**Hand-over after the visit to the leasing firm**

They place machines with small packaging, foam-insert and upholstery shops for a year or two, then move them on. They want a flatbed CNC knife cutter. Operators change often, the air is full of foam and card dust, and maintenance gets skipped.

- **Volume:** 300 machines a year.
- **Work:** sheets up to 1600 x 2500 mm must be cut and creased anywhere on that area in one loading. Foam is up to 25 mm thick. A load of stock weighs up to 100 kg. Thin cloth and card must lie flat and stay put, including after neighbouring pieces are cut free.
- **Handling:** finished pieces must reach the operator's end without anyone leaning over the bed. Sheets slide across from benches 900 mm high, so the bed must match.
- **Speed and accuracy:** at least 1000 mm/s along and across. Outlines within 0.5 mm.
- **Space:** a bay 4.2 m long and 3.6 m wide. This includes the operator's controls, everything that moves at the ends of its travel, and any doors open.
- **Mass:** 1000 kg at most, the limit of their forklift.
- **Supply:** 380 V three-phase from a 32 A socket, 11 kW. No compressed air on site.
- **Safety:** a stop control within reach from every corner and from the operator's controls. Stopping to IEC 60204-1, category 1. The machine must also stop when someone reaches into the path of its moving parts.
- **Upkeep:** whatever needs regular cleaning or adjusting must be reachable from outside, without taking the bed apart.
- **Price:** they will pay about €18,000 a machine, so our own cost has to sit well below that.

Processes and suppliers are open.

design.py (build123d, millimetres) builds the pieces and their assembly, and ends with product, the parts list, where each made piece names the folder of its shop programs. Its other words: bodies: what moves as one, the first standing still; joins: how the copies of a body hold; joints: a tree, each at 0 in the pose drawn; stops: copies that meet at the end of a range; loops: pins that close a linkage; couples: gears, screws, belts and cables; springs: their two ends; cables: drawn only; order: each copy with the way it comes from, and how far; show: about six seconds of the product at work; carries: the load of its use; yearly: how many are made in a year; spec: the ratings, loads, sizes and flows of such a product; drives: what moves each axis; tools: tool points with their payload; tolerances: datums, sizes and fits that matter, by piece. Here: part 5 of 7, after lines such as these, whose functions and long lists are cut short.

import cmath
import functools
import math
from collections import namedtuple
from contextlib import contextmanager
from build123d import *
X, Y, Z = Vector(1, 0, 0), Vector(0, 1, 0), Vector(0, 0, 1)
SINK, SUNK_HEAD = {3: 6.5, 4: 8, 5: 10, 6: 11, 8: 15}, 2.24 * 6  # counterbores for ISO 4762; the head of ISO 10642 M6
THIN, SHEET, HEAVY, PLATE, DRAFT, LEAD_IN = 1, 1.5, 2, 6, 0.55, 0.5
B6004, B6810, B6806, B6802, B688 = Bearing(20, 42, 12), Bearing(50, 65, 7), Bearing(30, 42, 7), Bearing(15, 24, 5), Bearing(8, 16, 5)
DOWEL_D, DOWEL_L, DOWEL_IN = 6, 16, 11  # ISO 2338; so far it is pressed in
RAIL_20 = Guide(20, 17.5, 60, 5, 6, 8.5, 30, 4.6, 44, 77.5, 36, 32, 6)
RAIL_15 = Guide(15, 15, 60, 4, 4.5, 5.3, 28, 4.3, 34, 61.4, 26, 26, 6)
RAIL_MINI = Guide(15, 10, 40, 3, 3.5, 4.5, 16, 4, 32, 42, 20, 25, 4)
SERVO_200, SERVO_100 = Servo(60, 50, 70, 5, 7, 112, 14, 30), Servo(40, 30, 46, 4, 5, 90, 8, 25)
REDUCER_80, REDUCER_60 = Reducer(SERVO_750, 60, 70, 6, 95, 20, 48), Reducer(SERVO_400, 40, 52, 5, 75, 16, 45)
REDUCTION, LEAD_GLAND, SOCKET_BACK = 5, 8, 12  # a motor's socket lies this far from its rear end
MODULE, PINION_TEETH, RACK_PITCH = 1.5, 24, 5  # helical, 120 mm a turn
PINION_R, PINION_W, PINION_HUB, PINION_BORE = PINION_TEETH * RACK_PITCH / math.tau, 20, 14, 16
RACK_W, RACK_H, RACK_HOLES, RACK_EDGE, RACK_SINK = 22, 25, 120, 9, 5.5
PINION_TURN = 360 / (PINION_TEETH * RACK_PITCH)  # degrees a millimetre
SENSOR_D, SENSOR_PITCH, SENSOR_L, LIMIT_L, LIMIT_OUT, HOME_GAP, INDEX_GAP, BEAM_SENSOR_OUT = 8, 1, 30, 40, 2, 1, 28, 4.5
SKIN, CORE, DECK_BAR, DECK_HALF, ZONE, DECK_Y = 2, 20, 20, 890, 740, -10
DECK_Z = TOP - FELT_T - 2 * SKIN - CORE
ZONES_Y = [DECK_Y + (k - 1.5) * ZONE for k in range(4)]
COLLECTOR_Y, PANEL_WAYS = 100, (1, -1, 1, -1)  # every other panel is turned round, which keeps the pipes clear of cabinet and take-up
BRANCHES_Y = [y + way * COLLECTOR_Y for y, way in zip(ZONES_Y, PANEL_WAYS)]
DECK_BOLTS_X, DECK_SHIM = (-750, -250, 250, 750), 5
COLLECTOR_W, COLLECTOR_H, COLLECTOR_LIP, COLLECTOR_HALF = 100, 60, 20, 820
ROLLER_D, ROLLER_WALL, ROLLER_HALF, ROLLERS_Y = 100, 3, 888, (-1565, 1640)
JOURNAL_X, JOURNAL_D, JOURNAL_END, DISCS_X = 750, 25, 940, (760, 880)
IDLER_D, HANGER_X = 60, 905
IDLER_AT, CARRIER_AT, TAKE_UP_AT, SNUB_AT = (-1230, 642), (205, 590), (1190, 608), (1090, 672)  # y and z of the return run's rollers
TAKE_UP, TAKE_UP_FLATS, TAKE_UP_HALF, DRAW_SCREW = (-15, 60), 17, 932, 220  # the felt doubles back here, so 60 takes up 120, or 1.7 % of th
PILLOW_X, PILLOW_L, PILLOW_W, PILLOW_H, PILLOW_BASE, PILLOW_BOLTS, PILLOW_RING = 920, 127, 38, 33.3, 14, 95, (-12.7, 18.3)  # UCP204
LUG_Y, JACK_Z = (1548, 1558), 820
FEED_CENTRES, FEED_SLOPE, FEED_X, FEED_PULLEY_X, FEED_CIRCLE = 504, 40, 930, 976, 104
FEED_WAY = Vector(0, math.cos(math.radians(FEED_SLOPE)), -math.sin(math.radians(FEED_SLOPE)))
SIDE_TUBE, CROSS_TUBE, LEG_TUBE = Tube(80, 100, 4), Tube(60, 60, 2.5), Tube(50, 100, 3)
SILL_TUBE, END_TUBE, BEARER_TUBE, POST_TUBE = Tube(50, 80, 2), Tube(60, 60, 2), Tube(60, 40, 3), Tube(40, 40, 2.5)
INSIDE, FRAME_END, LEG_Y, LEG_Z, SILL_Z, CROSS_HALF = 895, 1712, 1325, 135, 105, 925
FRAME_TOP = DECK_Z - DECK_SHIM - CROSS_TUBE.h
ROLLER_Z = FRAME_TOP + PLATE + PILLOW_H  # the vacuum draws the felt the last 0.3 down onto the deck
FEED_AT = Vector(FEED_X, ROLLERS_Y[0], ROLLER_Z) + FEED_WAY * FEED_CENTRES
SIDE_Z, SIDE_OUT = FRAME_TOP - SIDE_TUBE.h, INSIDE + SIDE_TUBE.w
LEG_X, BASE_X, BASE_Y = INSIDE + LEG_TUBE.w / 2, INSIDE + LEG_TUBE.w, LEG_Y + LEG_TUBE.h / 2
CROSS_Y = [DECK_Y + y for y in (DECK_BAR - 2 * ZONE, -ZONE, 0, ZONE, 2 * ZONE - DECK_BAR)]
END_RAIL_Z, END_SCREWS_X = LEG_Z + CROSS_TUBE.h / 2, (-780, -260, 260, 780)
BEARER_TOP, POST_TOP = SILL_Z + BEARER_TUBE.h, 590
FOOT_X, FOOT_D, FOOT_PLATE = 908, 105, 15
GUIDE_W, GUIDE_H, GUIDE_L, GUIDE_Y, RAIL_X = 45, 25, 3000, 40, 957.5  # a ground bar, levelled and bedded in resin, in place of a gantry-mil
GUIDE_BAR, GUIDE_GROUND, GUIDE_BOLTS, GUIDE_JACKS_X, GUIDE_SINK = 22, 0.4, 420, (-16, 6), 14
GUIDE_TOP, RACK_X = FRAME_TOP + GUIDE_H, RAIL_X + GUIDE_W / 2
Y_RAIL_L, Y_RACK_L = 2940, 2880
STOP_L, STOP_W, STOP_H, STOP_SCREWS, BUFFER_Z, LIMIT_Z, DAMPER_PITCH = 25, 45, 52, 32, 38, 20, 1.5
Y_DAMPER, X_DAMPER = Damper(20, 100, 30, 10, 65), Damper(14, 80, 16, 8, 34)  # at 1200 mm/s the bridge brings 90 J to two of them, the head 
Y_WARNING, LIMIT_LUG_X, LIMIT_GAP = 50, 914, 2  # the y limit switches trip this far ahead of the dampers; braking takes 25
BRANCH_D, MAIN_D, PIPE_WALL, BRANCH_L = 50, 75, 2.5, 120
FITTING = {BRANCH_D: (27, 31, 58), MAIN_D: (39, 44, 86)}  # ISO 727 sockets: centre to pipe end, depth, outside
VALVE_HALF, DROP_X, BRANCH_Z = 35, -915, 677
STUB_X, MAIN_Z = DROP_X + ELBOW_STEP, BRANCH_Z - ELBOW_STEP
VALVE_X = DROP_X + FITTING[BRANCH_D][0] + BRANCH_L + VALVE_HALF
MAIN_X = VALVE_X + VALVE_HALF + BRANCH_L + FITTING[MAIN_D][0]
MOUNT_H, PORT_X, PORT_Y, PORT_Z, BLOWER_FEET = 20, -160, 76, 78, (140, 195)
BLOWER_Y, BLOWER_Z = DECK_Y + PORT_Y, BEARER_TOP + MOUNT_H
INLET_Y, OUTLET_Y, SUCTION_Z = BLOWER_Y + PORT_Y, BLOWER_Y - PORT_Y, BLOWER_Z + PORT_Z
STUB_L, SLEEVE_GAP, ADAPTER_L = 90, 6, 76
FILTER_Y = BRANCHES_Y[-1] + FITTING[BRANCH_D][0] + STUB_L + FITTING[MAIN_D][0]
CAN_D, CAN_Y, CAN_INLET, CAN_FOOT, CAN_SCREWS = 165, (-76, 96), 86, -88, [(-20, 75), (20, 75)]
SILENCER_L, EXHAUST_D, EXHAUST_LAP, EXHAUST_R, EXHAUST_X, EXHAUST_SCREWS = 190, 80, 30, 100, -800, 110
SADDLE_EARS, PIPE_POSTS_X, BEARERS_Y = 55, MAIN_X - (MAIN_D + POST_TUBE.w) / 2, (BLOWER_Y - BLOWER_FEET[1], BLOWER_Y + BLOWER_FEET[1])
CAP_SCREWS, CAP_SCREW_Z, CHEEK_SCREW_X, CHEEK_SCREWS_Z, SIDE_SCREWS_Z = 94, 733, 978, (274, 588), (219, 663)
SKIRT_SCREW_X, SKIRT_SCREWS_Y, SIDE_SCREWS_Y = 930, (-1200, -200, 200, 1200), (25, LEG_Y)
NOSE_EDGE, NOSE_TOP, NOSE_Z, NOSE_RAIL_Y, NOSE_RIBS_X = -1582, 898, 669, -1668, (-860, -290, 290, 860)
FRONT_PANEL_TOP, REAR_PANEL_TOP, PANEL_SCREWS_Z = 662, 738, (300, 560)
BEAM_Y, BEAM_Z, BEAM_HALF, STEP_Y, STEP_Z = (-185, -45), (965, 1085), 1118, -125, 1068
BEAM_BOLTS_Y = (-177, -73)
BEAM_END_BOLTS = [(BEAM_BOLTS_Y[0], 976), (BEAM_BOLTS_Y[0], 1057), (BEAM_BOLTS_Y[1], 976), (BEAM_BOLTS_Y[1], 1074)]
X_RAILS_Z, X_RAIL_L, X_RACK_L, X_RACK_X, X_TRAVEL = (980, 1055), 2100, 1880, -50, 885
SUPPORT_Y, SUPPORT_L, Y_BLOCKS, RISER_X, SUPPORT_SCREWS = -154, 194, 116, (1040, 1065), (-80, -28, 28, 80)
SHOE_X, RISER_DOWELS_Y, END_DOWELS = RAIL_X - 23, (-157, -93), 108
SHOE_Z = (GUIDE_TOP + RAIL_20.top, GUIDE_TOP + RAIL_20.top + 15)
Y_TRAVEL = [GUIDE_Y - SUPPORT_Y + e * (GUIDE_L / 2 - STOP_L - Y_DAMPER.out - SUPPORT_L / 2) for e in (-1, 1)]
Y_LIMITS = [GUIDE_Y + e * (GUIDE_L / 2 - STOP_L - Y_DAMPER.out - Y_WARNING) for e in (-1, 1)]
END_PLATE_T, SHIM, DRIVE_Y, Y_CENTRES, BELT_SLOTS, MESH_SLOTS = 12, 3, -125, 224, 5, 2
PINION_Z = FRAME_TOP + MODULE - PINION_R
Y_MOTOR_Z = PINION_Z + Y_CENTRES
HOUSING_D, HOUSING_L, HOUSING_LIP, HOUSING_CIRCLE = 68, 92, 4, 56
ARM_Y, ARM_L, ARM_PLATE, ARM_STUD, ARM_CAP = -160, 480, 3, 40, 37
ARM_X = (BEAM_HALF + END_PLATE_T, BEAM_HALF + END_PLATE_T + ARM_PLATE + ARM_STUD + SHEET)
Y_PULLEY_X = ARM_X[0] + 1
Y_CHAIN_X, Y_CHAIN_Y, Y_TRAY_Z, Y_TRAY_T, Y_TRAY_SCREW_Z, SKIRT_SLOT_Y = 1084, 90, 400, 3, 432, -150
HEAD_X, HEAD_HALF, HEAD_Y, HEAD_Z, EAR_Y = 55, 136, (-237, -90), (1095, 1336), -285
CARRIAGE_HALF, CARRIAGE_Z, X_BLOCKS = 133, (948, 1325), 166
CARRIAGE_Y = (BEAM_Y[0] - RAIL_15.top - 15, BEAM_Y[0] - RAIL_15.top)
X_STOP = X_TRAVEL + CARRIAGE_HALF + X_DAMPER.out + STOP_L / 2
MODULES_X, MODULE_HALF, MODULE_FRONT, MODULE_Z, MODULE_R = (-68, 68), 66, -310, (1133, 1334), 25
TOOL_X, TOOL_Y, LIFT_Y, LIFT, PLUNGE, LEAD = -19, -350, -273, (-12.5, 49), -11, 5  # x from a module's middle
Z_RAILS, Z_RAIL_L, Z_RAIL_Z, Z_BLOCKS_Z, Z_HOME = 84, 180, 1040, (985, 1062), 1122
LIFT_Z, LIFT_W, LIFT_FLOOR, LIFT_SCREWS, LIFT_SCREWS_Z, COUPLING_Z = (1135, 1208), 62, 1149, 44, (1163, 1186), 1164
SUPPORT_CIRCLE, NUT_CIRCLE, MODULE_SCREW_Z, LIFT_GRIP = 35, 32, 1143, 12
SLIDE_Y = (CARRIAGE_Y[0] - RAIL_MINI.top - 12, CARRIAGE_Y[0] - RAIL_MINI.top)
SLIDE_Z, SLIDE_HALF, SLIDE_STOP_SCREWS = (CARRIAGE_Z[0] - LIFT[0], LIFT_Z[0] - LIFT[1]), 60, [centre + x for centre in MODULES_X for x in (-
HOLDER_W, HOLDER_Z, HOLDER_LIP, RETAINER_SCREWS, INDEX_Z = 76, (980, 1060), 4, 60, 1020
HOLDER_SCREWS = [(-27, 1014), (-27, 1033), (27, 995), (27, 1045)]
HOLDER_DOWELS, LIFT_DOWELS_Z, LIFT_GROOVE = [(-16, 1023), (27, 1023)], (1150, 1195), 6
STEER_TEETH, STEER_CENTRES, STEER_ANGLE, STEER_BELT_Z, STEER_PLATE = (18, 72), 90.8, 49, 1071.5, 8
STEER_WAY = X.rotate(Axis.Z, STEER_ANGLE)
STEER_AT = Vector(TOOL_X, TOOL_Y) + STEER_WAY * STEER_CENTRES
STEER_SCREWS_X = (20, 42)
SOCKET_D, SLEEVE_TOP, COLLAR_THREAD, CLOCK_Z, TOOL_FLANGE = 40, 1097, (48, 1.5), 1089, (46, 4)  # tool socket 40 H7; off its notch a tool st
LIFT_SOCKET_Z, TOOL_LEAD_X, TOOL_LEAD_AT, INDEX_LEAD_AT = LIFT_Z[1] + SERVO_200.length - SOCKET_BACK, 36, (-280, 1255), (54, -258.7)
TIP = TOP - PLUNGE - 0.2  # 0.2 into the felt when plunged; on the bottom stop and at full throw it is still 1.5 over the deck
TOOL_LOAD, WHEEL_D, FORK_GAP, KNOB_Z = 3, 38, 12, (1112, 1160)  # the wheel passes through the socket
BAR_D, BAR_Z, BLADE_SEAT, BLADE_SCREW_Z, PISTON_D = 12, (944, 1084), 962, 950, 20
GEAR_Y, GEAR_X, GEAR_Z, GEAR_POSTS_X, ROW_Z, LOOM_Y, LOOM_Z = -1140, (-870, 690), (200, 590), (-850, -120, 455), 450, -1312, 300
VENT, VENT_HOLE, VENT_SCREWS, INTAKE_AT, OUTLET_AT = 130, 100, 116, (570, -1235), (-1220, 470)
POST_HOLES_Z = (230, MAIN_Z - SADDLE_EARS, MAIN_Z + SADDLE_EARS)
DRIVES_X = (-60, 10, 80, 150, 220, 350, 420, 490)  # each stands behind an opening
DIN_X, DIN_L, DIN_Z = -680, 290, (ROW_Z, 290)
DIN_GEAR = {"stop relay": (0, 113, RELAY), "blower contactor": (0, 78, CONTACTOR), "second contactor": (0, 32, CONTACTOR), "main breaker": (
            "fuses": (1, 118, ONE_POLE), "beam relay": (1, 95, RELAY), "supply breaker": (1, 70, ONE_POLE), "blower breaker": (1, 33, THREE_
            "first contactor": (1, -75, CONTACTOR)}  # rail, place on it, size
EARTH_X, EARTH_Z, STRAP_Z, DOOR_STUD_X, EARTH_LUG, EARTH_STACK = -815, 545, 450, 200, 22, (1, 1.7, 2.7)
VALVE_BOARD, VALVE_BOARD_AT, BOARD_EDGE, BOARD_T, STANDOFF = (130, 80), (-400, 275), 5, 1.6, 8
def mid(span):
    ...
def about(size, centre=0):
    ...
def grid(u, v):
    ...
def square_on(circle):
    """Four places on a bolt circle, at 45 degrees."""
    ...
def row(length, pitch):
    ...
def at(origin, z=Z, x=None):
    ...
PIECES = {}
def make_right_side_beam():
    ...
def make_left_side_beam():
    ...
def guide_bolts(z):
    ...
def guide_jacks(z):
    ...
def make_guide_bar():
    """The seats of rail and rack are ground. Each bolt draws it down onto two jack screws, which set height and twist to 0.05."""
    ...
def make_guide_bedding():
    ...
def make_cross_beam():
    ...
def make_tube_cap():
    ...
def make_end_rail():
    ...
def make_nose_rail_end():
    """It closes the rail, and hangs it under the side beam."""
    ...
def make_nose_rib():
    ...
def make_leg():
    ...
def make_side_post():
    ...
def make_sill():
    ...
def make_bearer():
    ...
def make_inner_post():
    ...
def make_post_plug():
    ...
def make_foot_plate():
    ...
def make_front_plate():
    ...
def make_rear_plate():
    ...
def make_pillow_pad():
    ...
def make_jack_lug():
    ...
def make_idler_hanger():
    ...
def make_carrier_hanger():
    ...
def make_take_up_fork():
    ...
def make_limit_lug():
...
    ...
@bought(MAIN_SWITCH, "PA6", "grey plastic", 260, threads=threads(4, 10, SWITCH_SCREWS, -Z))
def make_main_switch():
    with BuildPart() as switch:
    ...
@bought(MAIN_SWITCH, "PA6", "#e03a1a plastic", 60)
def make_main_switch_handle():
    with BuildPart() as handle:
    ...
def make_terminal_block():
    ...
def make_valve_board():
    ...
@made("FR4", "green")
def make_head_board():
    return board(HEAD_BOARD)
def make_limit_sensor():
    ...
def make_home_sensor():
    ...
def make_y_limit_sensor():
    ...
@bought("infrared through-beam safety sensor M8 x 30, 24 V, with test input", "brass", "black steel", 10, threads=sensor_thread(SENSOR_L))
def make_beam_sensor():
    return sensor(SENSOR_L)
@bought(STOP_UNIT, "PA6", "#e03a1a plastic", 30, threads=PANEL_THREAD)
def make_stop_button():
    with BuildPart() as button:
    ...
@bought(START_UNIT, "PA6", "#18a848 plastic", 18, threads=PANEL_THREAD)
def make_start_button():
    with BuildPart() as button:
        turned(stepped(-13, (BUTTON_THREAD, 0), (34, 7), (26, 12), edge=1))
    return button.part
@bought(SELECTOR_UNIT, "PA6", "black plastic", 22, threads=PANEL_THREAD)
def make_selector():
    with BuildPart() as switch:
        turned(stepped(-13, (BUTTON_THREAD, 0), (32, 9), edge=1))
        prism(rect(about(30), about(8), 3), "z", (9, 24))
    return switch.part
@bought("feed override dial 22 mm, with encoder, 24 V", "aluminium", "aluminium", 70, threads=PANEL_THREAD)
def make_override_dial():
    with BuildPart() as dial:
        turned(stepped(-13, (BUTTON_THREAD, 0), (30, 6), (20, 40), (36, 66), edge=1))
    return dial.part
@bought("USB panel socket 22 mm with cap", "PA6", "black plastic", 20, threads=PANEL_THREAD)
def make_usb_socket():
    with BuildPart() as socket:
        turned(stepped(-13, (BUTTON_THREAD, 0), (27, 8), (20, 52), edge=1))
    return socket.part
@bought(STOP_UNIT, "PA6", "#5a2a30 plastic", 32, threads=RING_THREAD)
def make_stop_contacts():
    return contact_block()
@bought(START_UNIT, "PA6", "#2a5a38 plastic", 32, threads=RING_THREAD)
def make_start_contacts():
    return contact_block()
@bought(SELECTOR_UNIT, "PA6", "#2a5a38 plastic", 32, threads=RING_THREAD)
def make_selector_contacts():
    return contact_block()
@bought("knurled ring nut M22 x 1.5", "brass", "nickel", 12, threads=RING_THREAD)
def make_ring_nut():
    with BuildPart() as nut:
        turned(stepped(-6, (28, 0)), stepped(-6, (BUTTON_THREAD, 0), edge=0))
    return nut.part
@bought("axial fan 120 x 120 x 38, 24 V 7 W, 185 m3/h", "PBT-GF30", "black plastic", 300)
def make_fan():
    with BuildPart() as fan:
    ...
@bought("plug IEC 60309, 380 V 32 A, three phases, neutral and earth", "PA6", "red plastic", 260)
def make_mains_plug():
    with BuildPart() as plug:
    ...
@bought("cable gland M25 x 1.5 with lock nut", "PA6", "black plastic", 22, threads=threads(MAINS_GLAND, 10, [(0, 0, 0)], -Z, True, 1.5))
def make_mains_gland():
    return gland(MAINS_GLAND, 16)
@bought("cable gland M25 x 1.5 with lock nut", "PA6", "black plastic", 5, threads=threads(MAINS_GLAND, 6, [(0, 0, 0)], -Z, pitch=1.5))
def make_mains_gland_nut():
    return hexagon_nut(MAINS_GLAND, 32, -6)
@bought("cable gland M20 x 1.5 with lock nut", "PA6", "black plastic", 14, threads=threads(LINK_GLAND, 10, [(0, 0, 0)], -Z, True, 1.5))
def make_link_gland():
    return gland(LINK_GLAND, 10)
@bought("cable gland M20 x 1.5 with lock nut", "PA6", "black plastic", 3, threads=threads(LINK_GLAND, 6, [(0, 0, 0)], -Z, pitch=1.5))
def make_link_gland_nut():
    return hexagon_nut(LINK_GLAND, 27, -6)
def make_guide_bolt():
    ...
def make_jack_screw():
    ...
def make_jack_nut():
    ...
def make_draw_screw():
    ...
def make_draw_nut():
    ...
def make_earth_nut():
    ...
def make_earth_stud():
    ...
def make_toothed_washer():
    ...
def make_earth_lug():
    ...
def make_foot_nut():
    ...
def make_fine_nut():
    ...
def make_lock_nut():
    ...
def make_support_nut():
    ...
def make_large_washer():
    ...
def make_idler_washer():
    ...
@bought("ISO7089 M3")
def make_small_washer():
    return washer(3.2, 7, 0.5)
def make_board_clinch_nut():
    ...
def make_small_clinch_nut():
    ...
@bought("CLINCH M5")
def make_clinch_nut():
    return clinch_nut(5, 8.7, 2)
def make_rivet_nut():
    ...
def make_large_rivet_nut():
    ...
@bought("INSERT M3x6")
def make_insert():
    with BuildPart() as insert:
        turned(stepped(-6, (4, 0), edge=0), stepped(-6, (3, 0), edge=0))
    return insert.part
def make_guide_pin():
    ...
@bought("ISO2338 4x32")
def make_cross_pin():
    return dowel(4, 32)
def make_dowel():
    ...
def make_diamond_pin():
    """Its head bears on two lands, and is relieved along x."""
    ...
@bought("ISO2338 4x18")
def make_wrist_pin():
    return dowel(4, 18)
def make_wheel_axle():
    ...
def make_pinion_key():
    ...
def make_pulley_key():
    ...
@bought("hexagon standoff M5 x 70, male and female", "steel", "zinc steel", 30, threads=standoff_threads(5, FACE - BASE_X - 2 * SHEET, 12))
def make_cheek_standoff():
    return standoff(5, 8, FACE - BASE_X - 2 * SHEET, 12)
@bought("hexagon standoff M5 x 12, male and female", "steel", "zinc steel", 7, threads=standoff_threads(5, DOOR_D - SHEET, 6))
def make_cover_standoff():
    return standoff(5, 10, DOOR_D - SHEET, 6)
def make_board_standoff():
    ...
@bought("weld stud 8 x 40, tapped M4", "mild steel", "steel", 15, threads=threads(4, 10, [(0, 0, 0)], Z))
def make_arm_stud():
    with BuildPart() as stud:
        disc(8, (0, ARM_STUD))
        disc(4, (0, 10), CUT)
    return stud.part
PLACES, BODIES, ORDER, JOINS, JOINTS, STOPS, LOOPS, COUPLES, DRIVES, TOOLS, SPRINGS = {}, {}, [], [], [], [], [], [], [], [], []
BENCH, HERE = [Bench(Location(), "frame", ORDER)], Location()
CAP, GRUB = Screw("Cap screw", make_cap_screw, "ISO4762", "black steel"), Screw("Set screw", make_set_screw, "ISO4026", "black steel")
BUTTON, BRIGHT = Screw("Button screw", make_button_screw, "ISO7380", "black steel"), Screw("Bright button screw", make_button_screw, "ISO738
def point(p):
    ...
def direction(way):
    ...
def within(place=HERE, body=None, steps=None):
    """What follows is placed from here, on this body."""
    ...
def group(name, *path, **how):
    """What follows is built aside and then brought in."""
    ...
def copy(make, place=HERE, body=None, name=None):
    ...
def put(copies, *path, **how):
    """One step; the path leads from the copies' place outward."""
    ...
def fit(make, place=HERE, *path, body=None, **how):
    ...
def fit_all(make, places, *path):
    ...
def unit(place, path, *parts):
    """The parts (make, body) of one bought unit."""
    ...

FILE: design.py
def screws(kind, m, length, spots, way, *then):
    name = f"{kind.name} M{m}x{length}"
    PIECES[name] = {"bought": f"{kind.standard} M{m}x{length}", "finish": kind.finish}
    return put([copy(kind.make, at(p, -way), name=name) for p in spots], way * -(length + 3), *then)


def join(kind, one, *others):
    JOINS.extend([one, other, kind] for other in others)
    return one


def bolts(kind, length, grip, spots, way, *then):
    """M4 screws with lock nuts."""
    screws(kind, 4, length, spots, way)
    fit_all(make_lock_nut, [at(Vector(p) + way * grip, way) for p in spots], way * 20, *then)


def clinch(sheet, spots, way, make=make_small_clinch_nut):
    join("press", sheet, *fit_all(make, [at(p, way) for p in spots], way * 20))


def rivet_nuts(member, spots, way, make=make_rivet_nut):
    join("crimp", member, *fit_all(make, [at(p, way) for p in spots], way * 30))


def dowels(member, spots, way, make=make_dowel, deep=DOWEL_IN):
    join("press", member, *fit_all(make, [at(Vector(p) - way * deep, way) for p in spots], way * 20))


def dowel_pair(member, spots, way):
    """A round dowel locates; a diamond pin, relieved along the line between the two, only clocks."""
    first, second = map(Vector, spots)
    dowels(member, [first], way)
    join("press", member, fit(make_diamond_pin, at(second - way * DOWEL_IN, way, second - first), way * 20))


def weld_stud(place, ground):
    with within(place):
        join("weld", fit(make_earth_stud, HERE, Z * 30), ground)


def fit_lug(place):
    with within(place):
        for make, z in zip((make_toothed_washer, make_earth_lug, make_earth_nut), EARTH_STACK):
            fit(make, Pos(0, 0, z), Z * 30)


def fit_through(make, behind, place, wall, *then):
    with within(place):
        fit(make, HERE, Z * 30)
        fit(behind, Pos(0, 0, -wall), Z * -30, *then)


def joint(name, kind, on, moves, where=(0, 0, 0), axis=Z, span=None, **more):
    JOINTS.append({"name": name, "type": kind, "on": on, "moves": moves, "at": point(where), "axis": direction(axis), **({"range": list(span)} if span else {}), **more})


def spindle(name, on=None, where=(0, 0, 0), axis=Z):
    joint(name, "hinge", on or BENCH[-1].body, name, where, axis)
    return name


def couple(follows, drive, follower, driver, **how):
    COUPLES.append({"follows": follows, "drive": drive, "between": [follower, driver], **how})


def stop(name, value, *between):
    STOPS.append({"joint": name, "at": value, "between": list(between)})


def driven(name, motor, torque, gain, speed, **more):
    """A servo of this rated torque in N m; gain is what one N m gives at the joint."""
    DRIVES.append({"joint": name, "by": motor, "rated": round(torque * gain * EFFICIENCY, 2), "peak": round(3 * torque * gain * EFFICIENCY, 2), "speed": speed, **more})


def side(s, x=0, y=0, z=0):
    """On the right for s = 1, and turned round to the left for s = -1."""
    return at((s * x, y, z), Z, X * s)


SIDES, EFFICIENCY, FEED_PLACE = {-1: "left", 1: "right"}, 0.9, at((0, ROLLERS_Y[0], ROLLER_Z), X, FEED_WAY)


def weld_frame():
    sills, legs, beams, posts = {}, {}, {}, {}
    for s in SIDES:
        with group(f"{SIDES[s]} side frame", *([X * 100] if s > 0 else [])):
            beams[s] = fit(make_right_side_beam if s > 0 else make_left_side_beam, Pos(s * (INSIDE + SIDE_TUBE.w / 2), 0, SIDE_Z + SIDE_TUBE.h / 2))
            posts[s] = join("weld", fit(make_side_post, side(s, LEG_X), Z * -60), beams[s])
            sills[s] = join("weld", fit(make_sill, side(s, LEG_X, 0, SILL_Z + SILL_TUBE.h / 2), Z * -60), posts[s])
            for e in (-1, 1):
                legs[s, e] = join("weld", fit(make_leg, side(s, LEG_X, e * LEG_Y), X * (100 * s)), beams[s], sills[s])
                join("weld", fit(make_foot_plate, side(s, FOOT_X, e * LEG_Y, LEG_Z), Z * -60), legs[s, e])
                join("weld", fit(make_rear_plate if e > 0 else make_front_plate, side(s, 0, e * (FRAME_END + PLATE / 2)), Y * (40 * e)), beams[s])
            for make, (y, _) in ((make_idler_hanger, IDLER_AT), (make_carrier_hanger, CARRIER_AT), (make_idler_hanger, SNUB_AT)):
                join("weld", fit(make, side(s, HANGER_X, y), X * (-60 * s)), beams[s])
            join("weld", fit(make_take_up_fork, Pos(s * (HANGER_X + PLATE / 2), 0), X * (-60 * s)), legs[s, 1])
            join("weld", beams[s], *fit_all(make_limit_lug, [side(s, LIMIT_LUG_X, y) for y in Y_LIMITS], Z * 60))
            join("weld", beams[s], *fit_all(make_pillow_pad, [Pos(s * PILLOW_X, y, FRAME_TOP) for y in ROLLERS_Y], Z * 60), fit(make_jack_lug, Pos(s * PILLOW_X, 0), Z * 60))
            if s > 0:
                join("weld", fit(make_feed_plate, Pos(FEED_AT), X * 100), legs[s, -1])
                join("weld", fit(make_belt_guard, FEED_PLACE, X * 100), beams[s], fit(make_guard_side, FEED_PLACE, Z * 100))
        if s < 0:
            across = fit_all(make_cross_beam, [Pos(0, y, FRAME_TOP + CROSS_TUBE.h / 2) for y in CROSS_Y], Z * 60)
            *ends, nose = fit_all(make_end_rail, [at((0, e * (BASE_Y - CROSS_TUBE.h / 2), END_RAIL_Z), Y * e, X) for e in (-1, 1)] + [at((0, NOSE_RAIL_Y, NOSE_Z + CROSS_TUBE.h / 2), -Z, X)], X * 60)
            bearers = fit_all(make_bearer, [Pos(0, y, SILL_Z + BEARER_TUBE.h / 2) for y in (*BEARERS_Y, GEAR_Y + POST_TUBE.w / 2)], X * 60)
    for s in SIDES:
        join("weld", beams[s], nose, *across)
        join("weld", sills[s], *bearers)
        join("weld", fit(make_nose_rail_end, side(s, INSIDE, NOSE_RAIL_Y), Z * -60), nose, beams[s])
        for e, rail in zip((-1, 1), ends):
            join("weld", rail, legs[s, e])
    for y, beam in zip(CROSS_Y, across):
        join("weld", beam, *fit_all(make_tube_cap, [Pos(x, y, FRAME_TOP + CROSS_TUBE.h / 2) for x in about(2 * CROSS_HALF + HEAVY)], Z * 80))
    join("weld", nose, *fit_all(make_nose_rib, [Pos(x, 0) for x in NOSE_RIBS_X], Z * 60))
    join("weld", fit(make_filter_bracket, Pos(MAIN_X, FILTER_Y, SUCTION_Z + CAN_FOOT), Z * -60), ends[1])
    weld_stud(FRAME_EARTH, legs[-1, -1])
    gear_posts = [join("weld", fit(make_inner_post, at((x, GEAR_Y + POST_TUBE.w / 2), Z, -Y), Z * 60), bearers[2]) for x in GEAR_POSTS_X]
    pipe_posts = [join("weld", fit(make_inner_post, Pos(PIPE_POSTS_X, y), Z * 60), bearer) for y, bearer in zip(BEARERS_Y, bearers)]
    rivet_nuts(nose, [(x, NOSE_RAIL_Y, NOSE_Z) for x in END_SCREWS_X], -Z)  # the frame has been coated by now
    for e, rail in zip((-1, 1), ends):
        rivet_nuts(rail, [(x, e * BASE_Y, END_RAIL_Z) for x in END_SCREWS_X], Y * e)
    for (s, e), leg in legs.items():
        heights = [SIDE_SCREWS_Z[1]] + [SIDE_SCREWS_Z[0], Y_TRAY_SCREW_Z] * (s == e == 1)
        rivet_nuts(leg, [(s * LEG_X, e * BASE_Y, z) for z in PANEL_SCREWS_Z], Y * e)
        rivet_nuts(leg, [(s * BASE_X, e * LEG_Y, z) for z in (heights if e > 0 else SIDE_SCREWS_Z)], X * s)
        rivet_nuts(posts[s], [(s * BASE_X, e * SIDE_SCREWS_Y[0], z) for z in heights], X * s)
        rivet_nuts(sills[s], [(s * SKIRT_SCREW_X, y, SILL_Z) for y in SKIRT_SCREWS_Y if y * e > 0], -Z)
    for x, post in zip(GEAR_POSTS_X, gear_posts):
        rivet_nuts(post, [(x, GEAR_Y, z) for z in POST_HOLES_Z[::2]], -Y)
        join("press", fit(make_post_plug, Pos(x, GEAR_Y + POST_TUBE.w / 2, POST_TOP), Z * 30), post)  # its ribs aren't drawn
    for y, post, bearer in zip(BEARERS_Y, pipe_posts, bearers):
        rivet_nuts(post, [(MAIN_X - MAIN_D / 2, y, z) for z in POST_HOLES_Z[1:]], X)
        join("press", fit(make_post_plug, Pos(PIPE_POSTS_X, y, POST_TOP), Z * 30), post)
        rivet_nuts(bearer, [(x, y, BEARER_TOP) for x in about(2 * BLOWER_FEET[0])], Z, make_large_rivet_nut)
    rivet_nuts(pipe_posts[1], [(MAIN_X - MAIN_D / 2, BEARERS_Y[1], z) for z in about(2 * SADDLE_EARS, SUCTION_Z)], X)
    for k, p in enumerate(grid(2 * FOOT_X, 2 * LEG_Y)):
        with group(f"foot {k + 1}", Z * -60), within(at(p, Z, X * -p[0])):
            unit(HERE, [], (make_foot_base, None), (make_foot_stud, None))
            fit(make_foot_nut, at((0, 0, LEG_Z - FOOT_PLATE), -Z), Z * 60)
    for s in SIDES:
        with within(side(s, RAIL_X, GUIDE_Y, GUIDE_TOP)):
            bar = fit(make_guide_bar, HERE, Z * 60)
            screws(GRUB, 6, 20, guide_jacks(20 - GUIDE_H), -Z, Z * 10)
            fit_all(make_guide_bolt, [Pos(*p) for p in guide_bolts((SUNK_HEAD - GUIDE_SINK) / 2)], Z * 50)
            join("glue", fit(make_guide_bedding, in_place="poured"), bar, beams[s])
        for y in Y_LIMITS:  # the bridge's shoe passes in front of these
            with within(y_limit(s, y)):
                fit(make_y_limit_sensor, HERE, Z * 40)
                fit(make_fine_nut, Pos(0, 0, LIMIT_LUG_X + PLATE + LIMIT_GAP - SHOE_X), Z * 30)
                fit(make_fine_nut, at((0, 0, LIMIT_LUG_X + LIMIT_GAP - SHOE_X), -Z), Z * -30)


def y_limit(s, y):
    return at((s * (SHOE_X - LIMIT_GAP), y, mid(SHOE_Z)), X * s, Y)


def fit_blower():
    feet = [(x, y, BEARER_TOP) for x in about(2 * BLOWER_FEET[0]) for y in BEARERS_Y]
    fit_all(make_blower_mount, [Pos(*p) for p in feet], Z * 40)
    with group("blower", Z * 60, Y * 500, X * 1600):
        fit(make_blower, Pos(0, BLOWER_Y, BLOWER_Z))
        silencer = fit(make_silencer, at((PORT_X, OUTLET_Y, SUCTION_Z), -X), X * -60)
        adapter = fit(make_port_adapter, at((PORT_X, INLET_Y, SUCTION_Z), -X), X * -60)
    screws(CAP, 6, 12, [(x, y, BLOWER_Z + 6) for x, y, _ in feet], -Z)
    join("clamp", fit(make_exhaust_duct, Pos(EXHAUST_X, OUTLET_Y, SUCTION_Z), X * -32, Z * 420, Y * 1900), silencer)
    return adapter


def fit_saddle(tube_copy, y, z):
    join("clamp", fit(make_pipe_saddle, Pos(MAIN_X, y, z), X * 100), tube_copy)
    screws(CAP, 5, 12, [(MAIN_X - MAIN_D / 2 + HEAVY, y, ear) for ear in about(2 * SADDLE_EARS, z)], -X, X * 100, Z * 700)


def cement(last, *pieces):
    """Each (make, place, way out) goes onto the one before."""
    for make, place, out in pieces:
        last = join("glue", fit(make, place, out * 45), last)
    return last


def fit_vacuum(adapter):
    """From the blower back to the zones. The relief valve lies between blower and filter, so it opens whatever is choked."""
    near, far = FITTING[BRANCH_D][0], FITTING[MAIN_D][0]
    relief, corner = Vector(PORT_X - ADAPTER_L - far, INLET_Y, SUCTION_Z), Vector(MAIN_X, INLET_Y, SUCTION_Z)
    last = cement(adapter, (make_main_tee, at(relief, X, Z), -X))
    cement(last, (make_relief_valve, at(relief + Z * far), Z))
    last = cement(last, (make_stub_pipe, at(relief - X * far, -X), -X))
    last = join("clamp", fit(make_pipe_sleeve, at(corner + X * (far + STUB_L + SLEEVE_GAP / 2), X), X * -45), last)
    last = join("clamp", fit(make_stub_pipe, at(corner + X * far, X), X * -45), last)
    last = cement(last, (make_main_elbow, at(corner, Y, X), -X), (make_suction_pipe, at(corner + Y * far, Y), Y))
    fit_saddle(last, BEARERS_Y[1], SUCTION_Z)
    with within(Pos(MAIN_X, FILTER_Y)):
        last = join("glue", fit(make_air_filter, Pos(0, 0, SUCTION_Z), Y * 45, Z * 100, Y * 600), last)
        screws(CAP, 6, 12, [(*p, SUCTION_Z + CAN_FOOT - PLATE) for p in CAN_SCREWS], Z)
        main = cement(last, (make_down_pipe, Pos(0, 0, SUCTION_Z + CAN_INLET), Z), (make_main_elbow, at((0, 0, MAIN_Z), -Z, -Y), Z))
    start = FILTER_Y - far
    for make, y in zip((make_stub_pipe, make_short_main, make_long_main, make_short_main), BRANCHES_Y[::-1]):
        main = cement(main, (make, at((MAIN_X, start, MAIN_Z), -Y), -Y))
        for post in BEARERS_Y if make is make_long_main else ():
            fit_saddle(main, post, MAIN_Z)
        main, start = cement(main, (make_branch_tee, at((MAIN_X, y, MAIN_Z), Y, -X), -Y)), y - near
        with group(f"branch {BRANCHES_Y.index(y) + 1}", X * -450):
            last = cement(main, (make_branch_pipe, at((MAIN_X - far, y, MAIN_Z), -X), -X), (make_zone_valve, at((VALVE_X, y, MAIN_Z), X, Y), -X),
                          (make_branch_pipe, at((DROP_X + near, y, MAIN_Z), X), -X), (make_branch_elbow, at((DROP_X, y, MAIN_Z), Z, X), -X),
                          (make_branch_pipe, at((DROP_X, y, MAIN_Z + near)), Z), (make_branch_elbow, at((DROP_X, y, BRANCH_Z), -Z, X), Z),
                          (make_branch_pipe, at((DROP_X + near, y, BRANCH_Z), X), X))
        last = cement(last, (make_branch_elbow, at((STUB_X, y, BRANCH_Z), Z, -X), X))
        join("glue", fit(make_branch_pipe, at((STUB_X, y, BRANCH_Z + near)), Z * 200), last)
    join("glue", fit(make_pipe_plug, at((MAIN_X, start, MAIN_Z), -Y), Y * -46, X * 100), main)


def fit_deck():
    for k, (y, way) in enumerate(zip(ZONES_Y, PANEL_WAYS)):
        with within(Pos(0, y, DECK_Z)):
            fit_all(make_deck_shim, [Pos(*p) for p in deck_bolts()], Z * 40)
            with group(f"deck panel {k + 1}", Z * 150):
                floor = fit(make_bottom_skin, side(way))
                core = fit_all(make_long_deck_bar, [Pos(0, v, SKIN) for v in about(ZONE - DECK_BAR)], Z * 40)
                core = core + fit_all(make_short_deck_bar, [side(s, DECK_HALF - DECK_BAR / 2, 0, SKIN) for s in SIDES], Z * 40) + [fit(make_honeycomb, Pos(0, 0, SKIN), Z * 40)]
                join("glue", floor, *core)
                join("glue", fit(make_top_skin, Pos(0, 0, SKIN + CORE), Z * 40), *core)
                with group(f"collector {k + 1}", Z * -40), within(Pos(0, way * COLLECTOR_Y)):
                    channel = join("glue", fit(make_collector), floor)
                    join("weld", channel, *fit_all(make_collector_end, [Pos(x, 0) for x in about(2 * COLLECTOR_HALF + SHEET)], Z * -80))
                join("glue", fit(make_pipe_flange, Pos(STUB_X, way * COLLECTOR_Y, -COLLECTOR_H), Z * -40), channel)  # its own lip ring seals on the pipe, so a panel lifts off; the ring isn't drawn
            screws(CAP, 6, 25, [(u, v, -DECK_SHIM - CROSS_TUBE.wall) for u, v in deck_bolts()], Z, Z * -120, X * 80)


def keyed_pulley(z, body, shaft):
    return join("clamp", fit(make_drive_pulley, Pos(0, 0, z), Z * 60, body=body), shaft)


def fit_belt(make, place):
    return fit(make, place, in_place="wound")  # it is endless, and slides on together with the motor's pulley


def fit_idlers():
    shells = {}
    with within(at((0, *TAKE_UP_AT), X, Y)), group("take-up", X * -(DRAW_SCREW + 30), Z * 1900):
        _, shells["take-up roller"] = unit(HERE, [], (make_take_up_spindle, None), (make_take_up_shell, spindle("take-up roller")))
        fit_all(make_draw_screw, [at(p, -X, Y) for p in DRAW_SEATS], X * -(DRAW_SCREW + 10))
    for s in SIDES:  # these nuts draw the take-up roller back, and steer the felt
        with within(at((s * LEG_X, BASE_Y, TAKE_UP_AT[1]), Y, Z)):
            fit(make_large_washer, HERE, Z * 60)
            fit(make_draw_nut, Pos(0, 0, 2), Z * 60)
    for name, place, way, axle, shell in (("front idler", IDLER_AT, 1, make_idler_spindle, make_idler_shell), ("rear idler", CARRIER_AT, 3, make_idler_spindle, make_idler_shell),
                                          ("snub roller", SNUB_AT, -1, make_snub_spindle, make_snub_shell)):
        with within(at((0, *place), X, Y)):
            _, shells[name] = unit(HERE, [Y * 40] * (place == CARRIER_AT) + [X * (60 * way), Z * 1900], (axle, None), (shell, spindle(name)))
            for s in SIDES:
                fit(make_idler_washer, at((0, 0, s * (HANGER_X + PLATE)), Z * s), Z * (80 * s))
                screws(CAP, 8, 20, [(0, 0, s * (HANGER_X + PLATE + 1.6))], Z * -s)
    return shells


def fit_conveyor(shells):
    for name, y in zip(("feed", "tail roller"), ROLLERS_Y):
        with group(f"{name} with bearings", Z * 150):
            shells[spindle(name, None, (0, y, ROLLER_Z), X)] = fit(make_roller_tube, at((0, y, ROLLER_Z), X), body=name)
            for s in SIDES:
                with within(at((0, y, ROLLER_Z), X * s, FEED_WAY), name), group(f"{name} {SIDES[s]} end", Z * 160):
                    stub = fit(make_drive_journal if (name, s) == ("feed", 1) else make_idle_journal)
                    for x in DISCS_X[::-1]:
                        join("weld", fit(make_roller_disc, Pos(0, 0, x), Z * -150), stub, shells[name])
                with within(at((s * PILLOW_X, y, ROLLER_Z), X * s, Z), name):
                    unit(HERE, [Z * 130], (make_pillow_block, "frame"), (make_pillow_ring, None))
                    for p, way in RING_SCREWS:
                        screws(GRUB, 6, 6, [p + way * 6], -way)
        feet = [(u, y + v, FRAME_TOP + PLATE + PILLOW_BASE) for u, v in grid(2 * PILLOW_X, PILLOW_BOLTS)]
        fit_all(make_large_washer, [Pos(*p) for p in feet], Z * 80)
        screws(CAP, 10, 30, [Vector(p) + Z * 2 for p in feet], -Z)
    for s in SIDES:  # these set the tail roller square
        with group(f"{SIDES[s]} jack", Y * -35, Z * 100):
            fit(make_jack_screw, at((s * PILLOW_X, ROLLERS_Y[1] - PILLOW_L / 2 - 40, JACK_Z), -Y))
            fit(make_jack_nut, at((s * PILLOW_X, LUG_Y[0], JACK_Z), -Y), Y * 50)
    felt = fit(make_felt, in_place="threaded")  # and then spliced
    for name in ("front idler", "take-up roller", "tail roller"):
        couple(name, "feed", shells[name], shells["feed"], belt=felt)
    for name in ("rear idler", "snub roller"):
        couple(name, "feed", shells[name], shells["feed"], belt=felt, crossed=True)
    motor = put([copy(make_feed_motor, at(FEED_AT, X, Y)), copy(make_feed_motor_shaft, at(FEED_AT, X, FEED_WAY), spindle("feed motor", None, FEED_AT, X))], X * -86, Y * 200)
    screws(CAP, 6, 16, [FEED_AT + (PLATE, y, z) for y, z in square_on(FEED_CIRCLE)], -X)
    DRIVES.append({"joint": "feed", "by": motor, "rated": 24, "peak": 36, "speed": 360})


def fit_feed_belt():
    with within(FEED_PLACE):
        fit(make_pulley_key, Pos(0, 0, FEED_KEY_X), X * 15, body="feed")
        upper = keyed_pulley(FEED_PULLEY_X, "feed", "Drive journal-1")
        with within(Pos(FEED_CENTRES, 0)):
            lower = keyed_pulley(FEED_PULLEY_X, "feed motor", "Feed motor shaft-1")
        couple("feed motor", "feed", lower, upper, belt=fit_belt(make_feed_belt, Pos(0, 0, FEED_PULLEY_X + PULLEY_MIDDLE)))


def fit_board(make, size):
    fit_all(make_board_standoff, [Pos(*p) for p in board_holes(size)], Z * 20)
    fit(make, Pos(0, 0, STANDOFF), Z * 20)
    screws(CAP, 3, 6, [(x, y, STANDOFF + BOARD_T) for x, y in board_holes(size)], -Z)


def fit_electrics():
    """Plate, roof, floor and walls make a cabinet that the front panel closes."""
    fit_lug(FRAME_EARTH)
    with group("cabinet", Y * -700):
        plate = fit(make_electrical_plate)
        weld_stud(PLATE_EARTH, plate)
        clinch(plate, [(p.X, GEAR_Y, p.Z) for p in device_screws() + DIN_SCREWS + CABINET_SCREWS], Y)
        with within(on_plate(*VALVE_BOARD_AT)):
            clinch(plate, [(*p, -HEAVY) for p in board_holes(VALVE_BOARD)], -Z, make_board_clinch_nut)
            fit_board(make_valve_board, VALVE_BOARD)
        fit(make_rear_entry, HERE, Y * 30)
        fit_lug(PLATE_EARTH)
        fit_all(make_servo_drive, [on_plate(x) for x in DRIVES_X], Y * -150)
        for make, (x, _) in zip((make_knife_driver, make_knife_supply, make_motion_controller, make_power_supply, make_mains_filter), DEVICES[len(DRIVES_X):]):
            fit(make, on_plate(x), Y * -150)
        rails = fit_all(make_din_rail, [on_plate(DIN_X, z) for z in DIN_Z], Y * -150)
        screws(CAP, 4, 8, device_screws() + DIN_SCREWS, Y)
        for make, (rail, x, _) in zip((make_safety_relay, make_contactor, make_contactor, make_breaker, make_terminal_block,
                                       make_branch_fuses, make_beam_relay, make_supply_breaker, make_blower_breaker, make_drives_breaker, make_contactor), DIN_GEAR.values()):
            join("clamp", fit(make, on_plate(DIN_X + x, DIN_Z[rail]), X * -DIN_L), rails[rail])
        with group("cabinet shell", Y * -250):
            decks = put([copy(make_cabinet_floor), copy(make_cabinet_roof)])
            for s, make in ((-1, make_left_cabinet_wall), (1, make_right_cabinet_wall)):
                weld_stud(WALL_EARTHS[s], join("weld", fit(make, HERE, X * (40 * s)), *decks))
            for make, place in ((make_filter_fan, INTAKE_PLACE), (make_outlet_grille, OUTLET_PLACE)):
                fit(make, place, Plane(place).z_dir * 20, Y * -250)
                with within(place):
                    screws(BUTTON, 4, 10, [(*p, -THIN) for p in grid(VENT_SCREWS, VENT_SCREWS)], Z)
            for place in WALL_EARTHS.values():
                fit_lug(place)
            fit(make_side_entry, HERE, X * 30)
            join("glue", fit(make_cabinet_seal, HERE, Y * -30), *decks)
        screws(CAP, 4, 8, CABINET_SCREWS, Y)
    screws(BUTTON, 5, 12, PLATE_SCREWS, Y)


def fit_stop(name, place, size, make_block, make_damper, make_nut):
    """The end of an axis: its damper looks along x."""
    with within(place):
        with group(name, Z * 80):
            fit(make_block)
            buffer = fit(make_damper, at((STOP_L / 2 + size.out, 0, BUFFER_Z), X), X * size.body)
            fit(make_nut, at((-STOP_L / 2, 0, BUFFER_Z), -X, Y), X * -60)
            if size is X_DAMPER:  # its limit switch trips 15 ahead of the damper, and lies 16 behind the end of the stroke
                fit(make_limit_sensor, at((STOP_L / 2 + LIMIT_OUT, 0, LIMIT_Z), X), X * -60)
                fit(make_fine_nut, at((-STOP_L / 2, 0, LIMIT_Z), -X, Y), X * -60)
        screws(CAP, 6, 60, [(0, y, STOP_H) for y in about(STOP_SCREWS)], -Z)
    return buffer


def fit_guide(g, make, length, screw, place):
    with within(place):
        fit(make, HERE, Z * 60)
        screws(CAP, g.m, screw, [(x, 0, g.h - g.sink) for x in row(length, g.pitch)], -Z)


def fit_rack(make, length, place):
    with within(place):
        bar = fit(make, HERE, Y * 60)
        screws(CAP, 5, 25, [(x, RACK_W / 2 - RACK_SINK, MODULE - RACK_H + RACK_EDGE) for x in row(length, RACK_HOLES)], -Y)
    return bar


def fit_gear_unit(name, r, makes, out, wall, length):
    """A servo on its planetary reducer, behind a plate of this wall."""
    rotor_body = spindle(f"{name} rotor")
    _, sun, carrier = unit(HERE, [Z * -70], *zip(makes, (None, rotor_body, spindle(out))))
    screws(CAP, r.m, max(5 * math.ceil((wall + 7) / 5), 16), [(x, y, wall) for x, y in square_on(r.circle)], -Z)
    motor = unit(Pos(0, 0, -r.length), [Z * -50], *zip(makes[3:], (None, rotor_body)))
    screws(CAP, r.motor.m, length, [(x, y, -r.length - r.motor.flange) for x, y in square_on(r.motor.circle)], Z)
    couple(rotor_body, out, join("clamp", sun, motor[1]), carrier, ratio=REDUCTION, unit=True)
    return motor, carrier

def fit_bridge():
    racks, motors, outputs = {}, {}, {}
    for s in SIDES:
        fit_guide(RAIL_20, make_y_rail, Y_RAIL_L, 16, at((s * RAIL_X, GUIDE_Y, GUIDE_TOP), Z, Y))
        racks[s] = fit_rack(make_y_rack, Y_RACK_L, at((s * (RACK_X + RACK_W / 2), GUIDE_Y, FRAME_TOP + MODULE), -Z, Y * s))
        for y in about(Y_BLOCKS, SUPPORT_Y):
            fit(make_y_block, at((s * RAIL_X, y, GUIDE_TOP), Z, Y), Y * (GUIDE_Y + Y_RAIL_L / 2 + 42 - y), Z * 100, body="bridge")
    joint("y", "slide", "frame", "bridge", (RAIL_X, SUPPORT_Y, SHOE_Z[0]), Y, Y_TRAVEL)
    with within(body="bridge"):
        with group("bridge", Z * 200):
            fit(make_bridge_beam)
            fit_rack(make_x_rack, X_RACK_L, at((X_RACK_X, STEP_Y - RACK_H + MODULE, STEP_Z + RACK_W / 2), -Y, X))
            for z in X_RAILS_Z:
                fit_guide(RAIL_15, make_x_rail, X_RAIL_L, 20, at((0, BEAM_Y[0], z), -Y, X))
                for x in about(X_BLOCKS, HEAD_X):
                    fit(make_x_block, at((x, BEAM_Y[0], z), -Y, X), X * 1250, body="carriage")
            for s, hand in SIDES.items():
                with group(f"{hand} riser", Z * -60), within(Pos(s * mid(RISER_X), 0)):
                    riser = fit(make_bridge_riser)
                    for z, way in ((SHOE_Z[1], -Z), (BEAM_Z[0], Z)):
                        dowel_pair(riser, [(0, y, z) for y in RISER_DOWELS_Y], way)
                shoe = fit(make_bridge_shoe, at((0, 0, mid(SHOE_Z)), Z * s, X * s), Z * -60)
                dowel_pair(shoe, [(s * BEAM_HALF, y, mid(SHOE_Z)) for y in about(END_DOWELS, SUPPORT_Y)], X * s)
                screws(CAP, 8, 120, [(s * mid(RISER_X), y, SHOE_Z[0]) for y in BEAM_BOLTS_Y], Z)
                with group(f"{hand} y drive", X * (250 * s)):
                    fit(make_bridge_end_plate, Pos(s * (BEAM_HALF + END_PLATE_T / 2), 0))
                    with within(at((s * (BEAM_HALF - SHIM), DRIVE_Y, Y_MOTOR_Z), X * s, Y)):
                        fit(make_reducer_shim, HERE, Z * -30)
                        motors[s], outputs[s] = fit_gear_unit(f"{hand} y", REDUCER_80, (make_y_reducer, make_y_reducer_input, make_y_reducer_output, make_y_motor, make_y_rotor), f"{hand} y output", END_PLATE_T + SHIM, 20)
                screws(CAP, 6, 25, [(s * ARM_X[0], SUPPORT_Y + y, mid(SHOE_Z)) for y in SUPPORT_SCREWS], X * -s)
                fit(make_arm_plate, Pos(s * (ARM_X[0] + ARM_PLATE / 2), 0), X * (60 * s))
                screws(CAP, 8, 30, [(s * (ARM_X[0] + ARM_PLATE), y, z) for y, z in BEAM_END_BOLTS], X * -s)
                buffer = fit_stop(f"{hand} x stop", at((s * X_STOP, BEAM_Y[0], mid(X_RAILS_Z)), -Y, X * -s), X_DAMPER, make_x_stop_block, make_x_buffer, make_x_buffer_nut)
                stop("x", s * X_TRAVEL - HEAD_X, "Carriage plate-1", buffer)
        for s, hand in SIDES.items():
            screws(CAP, 5, 20, [(s * RAIL_X + x, centre + y, SHOE_Z[1]) for centre in about(Y_BLOCKS, SUPPORT_Y) for y, x, _ in block_holes(RAIL_20)], -Z)
            with within(at((s * BEAM_HALF, DRIVE_Y, PINION_Z), X * s, Z)):
                name = spindle(f"{hand} y pinion")
                with group(name, X * -100), within(body=name):
                    shaft = fit(make_pinion_shaft)
                    for z, way in zip(SEAT_Z, (-Z, Z)):
                        join("press", unit(Pos(0, 0, z), [way * 80], (make_pinion_bearing_inner, None), (make_pinion_bearing_outer, "bridge"))[0], shaft)
                    fit(make_pinion_housing, HERE, Z * -150, body="bridge")
                    fit(make_thrust_ring, HERE, Z * 70, body="bridge")
                    fit(make_pinion_key, Pos(0, 0, SHAFT_KEYS[0][1]), X * 40)
                    with within(body="bridge"):
                        fit(make_pinion_shroud, HERE, Z * -60)
                        screws(BUTTON, 4, 10, [(0, y, -HOUSING_L - HEAVY) for y in about(HOUSING_CIRCLE)], Z, Z * -40)
                    couple(name, "y", fit_pinion(Pos(0, 0, SHAFT_Z[0] + PINION_W / 2), shaft), racks[s], ratio=s * PINION_TURN)
                screws(CAP, 5, 25, [(x, y, END_PLATE_T) for x, y in square_on(HOUSING_CIRCLE)], -Z)
                fit(make_pulley_key, Pos(0, 0, SHAFT_KEYS[1][1]), X * 40, body=name)
                lower = keyed_pulley(Y_PULLEY_X - BEAM_HALF, name, shaft)
                with within(at((Y_CENTRES, 0), Z, Y * -s)):
                    upper = keyed_pulley(Y_PULLEY_X - BEAM_HALF, f"{hand} y output", outputs[s])
                couple(f"{hand} y output", name, upper, lower, belt=fit_belt(make_y_belt, Pos(0, 0, Y_PULLEY_X - BEAM_HALF + PULLEY_MIDDLE)))
    driven("y", motors[1], 2 * 2.4, REDUCTION * 1000 / PINION_R, 1200)
    for e, name, end in zip((-1, 1), ("front", "rear"), Y_TRAVEL):
        buffers = [fit_stop(f"{hand} {name} y stop", y_stop(s, e), Y_DAMPER, make_stop_block, make_buffer, make_buffer_nut) for s, hand in SIDES.items()]
        stop("y", end, "Bridge shoe-1", buffers[0])


def y_stop(s, e):
    return at((s * RAIL_X, GUIDE_Y + e * (GUIDE_L - STOP_L) / 2, GUIDE_TOP), Z, Y * -e)


def fit_pinion(place, shaft):
    """Shrunk on over its key, it has no play, and holds 150 N m and 19 kN by friction."""
    with within(place):
        return join("press", fit(make_pinion, HERE, Z * -60), shaft)


def fit_module(name):
    """A lift axis and the steering axis on it; the name is that of its tool."""
    lift, steer, screw, rotor_body = f"{name} lift", f"{name} steer", f"{name} screw", f"{name} steering rotor"
    joint(lift, "slide", "carriage", lift, (0, SLIDE_Y[1], Z_RAIL_Z), Z, LIFT)
    joint(steer, "hinge", lift, steer, (TOOL_X, TOOL_Y, INDEX_Z), Z, (-180, 180))
    for x in about(Z_RAILS):
        fit_guide(RAIL_MINI, make_z_rail, Z_RAIL_L, 12, at((x, CARRIAGE_Y[0], Z_RAIL_Z), -Y, Z))
    with group(f"{name} slide", Z * 400), within(body=lift):
        slide = fit(make_lift_slide)
        fit_all(make_z_block, [at((x, CARRIAGE_Y[0], z), -Y, Z) for x in about(Z_RAILS) for z in Z_BLOCKS_Z], Y * 30)
        screws(CAP, 3, 12, [(x, SLIDE_Y[0] + 3.3, z) for x, z in z_block_screws()], Y)
        dowels(slide, [(TOOL_X + x, SLIDE_Y[0], z) for x, z in HOLDER_DOWELS], -Y, make_guide_pin, 6)
        with within(Pos(TOOL_X, TOOL_Y)):
            fit(make_tool_holder, HERE, Y * -30)
            screws(CAP, 5, 20, [(x, SLIDE_Y[1] - TOOL_Y, z) for x, z in HOLDER_SCREWS], -Y)
            with group(f"{name} sleeve", Z * 120):
                sleeve = fit(make_tool_sleeve, body=steer)
                for z, way in ((HOLDER_Z[0] + HOLDER_LIP, -Z), (HOLDER_Z[1] - B6810.width, Z)):
                    join("press", unit(Pos(0, 0, z), [way * 60], (make_sleeve_bearing_inner, steer), (make_sleeve_bearing_outer, None))[0], sleeve)
            fit(make_bearing_retainer, Pos(0, 0, HOLDER_Z[1]), Z * 60)
            screws(CAP, 3, 8, [(x, y, HOLDER_Z[1] + HEAVY) for x, y in grid(RETAINER_SCREWS, RETAINER_SCREWS)], -Z)
            fit(make_home_sensor, at((INDEX_GAP, 0, INDEX_Z), -X), X * 60)
            fit(make_fine_nut, at((HOLDER_W / 2, 0, INDEX_Z), X, Z), X * 60)
        nut = fit(make_ball_nut, Pos(TOOL_X, LIFT_Y, HOLDER_Z[1]), Z * 80)
        screws(CAP, 4, 20, [(x, LIFT_Y, HOLDER_Z[1] + 10) for x in about(NUT_CIRCLE, TOOL_X)], -Z)
        with within(at((TOOL_X, TOOL_Y, STEER_BELT_Z), Z, -STEER_WAY), steer):
            large = fit(make_sleeve_pulley, HERE, Z * 60)
            screws(GRUB, 4, 6, [(0, B6810.bore / 2 + 6, STEER_SCREW_Z)], -Y)
        top, belt_at = SLIDE_Z[1] + STEER_PLATE, at(STEER_AT + Z * STEER_BELT_Z, Z, -STEER_WAY)
        with group(f"{name} steering motor", Z * 60):
            fit(make_steering_plate, Pos(0, 0, SLIDE_Z[1]))
            fit(make_lead_grommet, Pos(*INDEX_LEAD_AT, SLIDE_Z[1]), Z * 20)
            motor = unit(at(STEER_AT + Z * top, -Z, Y), [Z * 40], (make_steering_motor, None), (make_steering_rotor, spindle(rotor_body, lift, STEER_AT + Z * top)))
            screws(CAP, 4, 12, [STEER_AT + (x, y, top + SERVO_100.flange) for x, y in square_on(SERVO_100.circle)], -Z)
            with within(belt_at, rotor_body):
                small = fit(make_motor_pulley, HERE, Z * -40)
                screws(GRUB, 4, 6, [(0, SERVO_100.shaft / 2 + 6, STEER_SCREW_Z)], -Y)
        couple(rotor_body, steer, small, large, belt=fit_belt(make_steering_belt, belt_at))
        screws(CAP, 4, 16, [(x, mid(SLIDE_Y), top) for x in STEER_SCREWS_X], -Z)
    driven(steer, motor, 0.32, STEER_TEETH[1] / STEER_TEETH[0], 3600)
    fit(make_home_sensor, at((0, SLIDE_Y[1] + HOME_GAP, Z_HOME), -Y), Y * -30)
    fit(make_fine_nut, at((0, CARRIAGE_Y[0], Z_HOME), -Y, X), Y * -30)
    with within(Pos(TOOL_X, LIFT_Y)):
        with group(f"{name} lift drive", Z * 320):
            bracket = fit(make_lift_bracket)
            unit(HERE, [Z * 90], (make_screw_support, None), (make_screw_support_rings, spindle(screw, None, (0, 0, LIFT_FLOOR))))
            screws(CAP, 3, 16, [(x, y, LIFT_FLOOR + 7) for x, y in square_on(SUPPORT_CIRCLE)], -Z)
            shaft = fit(make_ball_screw, HERE, Z * -60, body=screw)
            fit(make_support_nut, Pos(0, 0, SUPPORT_RING_Z[1]), Z * 60, body=screw)
            coupling = fit(make_coupling, Pos(0, 0, COUPLING_Z), Z * 60, body=screw)
            motor = unit(at((0, 0, LIFT_Z[1]), -Z, Y), [Z * 50], (make_z_motor, None), (make_z_rotor, screw))
            screws(CAP, 5, 16, [(x, y, LIFT_Z[1] + SERVO_200.flange) for x, y in square_on(SERVO_200.circle)], -Z)
        screws(CAP, 6, 25, [(x, CARRIAGE_Y[0] - LIFT_Y - LIFT_GRIP, z) for x, z in lift_screws()], Y)
    join("clamp", coupling, shaft, motor[1])
    couple(screw, lift, shaft, nut, ratio=-360 / LEAD, unit=True)
    driven(lift, motor, 0.64, math.tau * 1000 / LEAD, 250, brake=True)
    stop(lift, LIFT[0], slide, "Slide stop-1")
    stop(lift, LIFT[1], slide, bracket)
    fit(make_module_cover, HERE, Y * -180)
    screws(BUTTON, 4, 8, [(x, MODULE_FRONT, MODULE_SCREW_Z) for x in about(LIFT_SCREWS, TOOL_X)], Y)


CLOCK_PIN = at((PISTON_D / 2 + 0.7, 0, CLOCK_Z), X)


def fit_creasing_tool():
    with group("creasing tool", Z * 220):
        shank = fit(make_creasing_shank)
        join("press", fit(make_guide_pin, CLOCK_PIN, X * 30), shank)
        with group("creasing wheel", Y * -80), within(at((0, 0, WHEEL_Z), X), spindle("creasing wheel", None, (0, 0, WHEEL_Z), X)):
            wheel = fit(make_creasing_wheel)
            join("press", fit(make_wheel_bush, Pos(0, 0, -5), Z * 20), wheel)
        join("press", fit(make_wheel_axle, at((-15, 0, WHEEL_Z), X), X * -50), shank)
        fit(make_lock_collar, HERE, Z * 60)
        fit(make_tool_knob, HERE, Z * 60)
        screws(CAP, 8, 30, [(0, 0, KNOB_Z[0] + 16)], -Z)
    TOOLS.append({"on": shank, "at": point((0, 0, TIP)), "payload_kg": TOOL_LOAD})
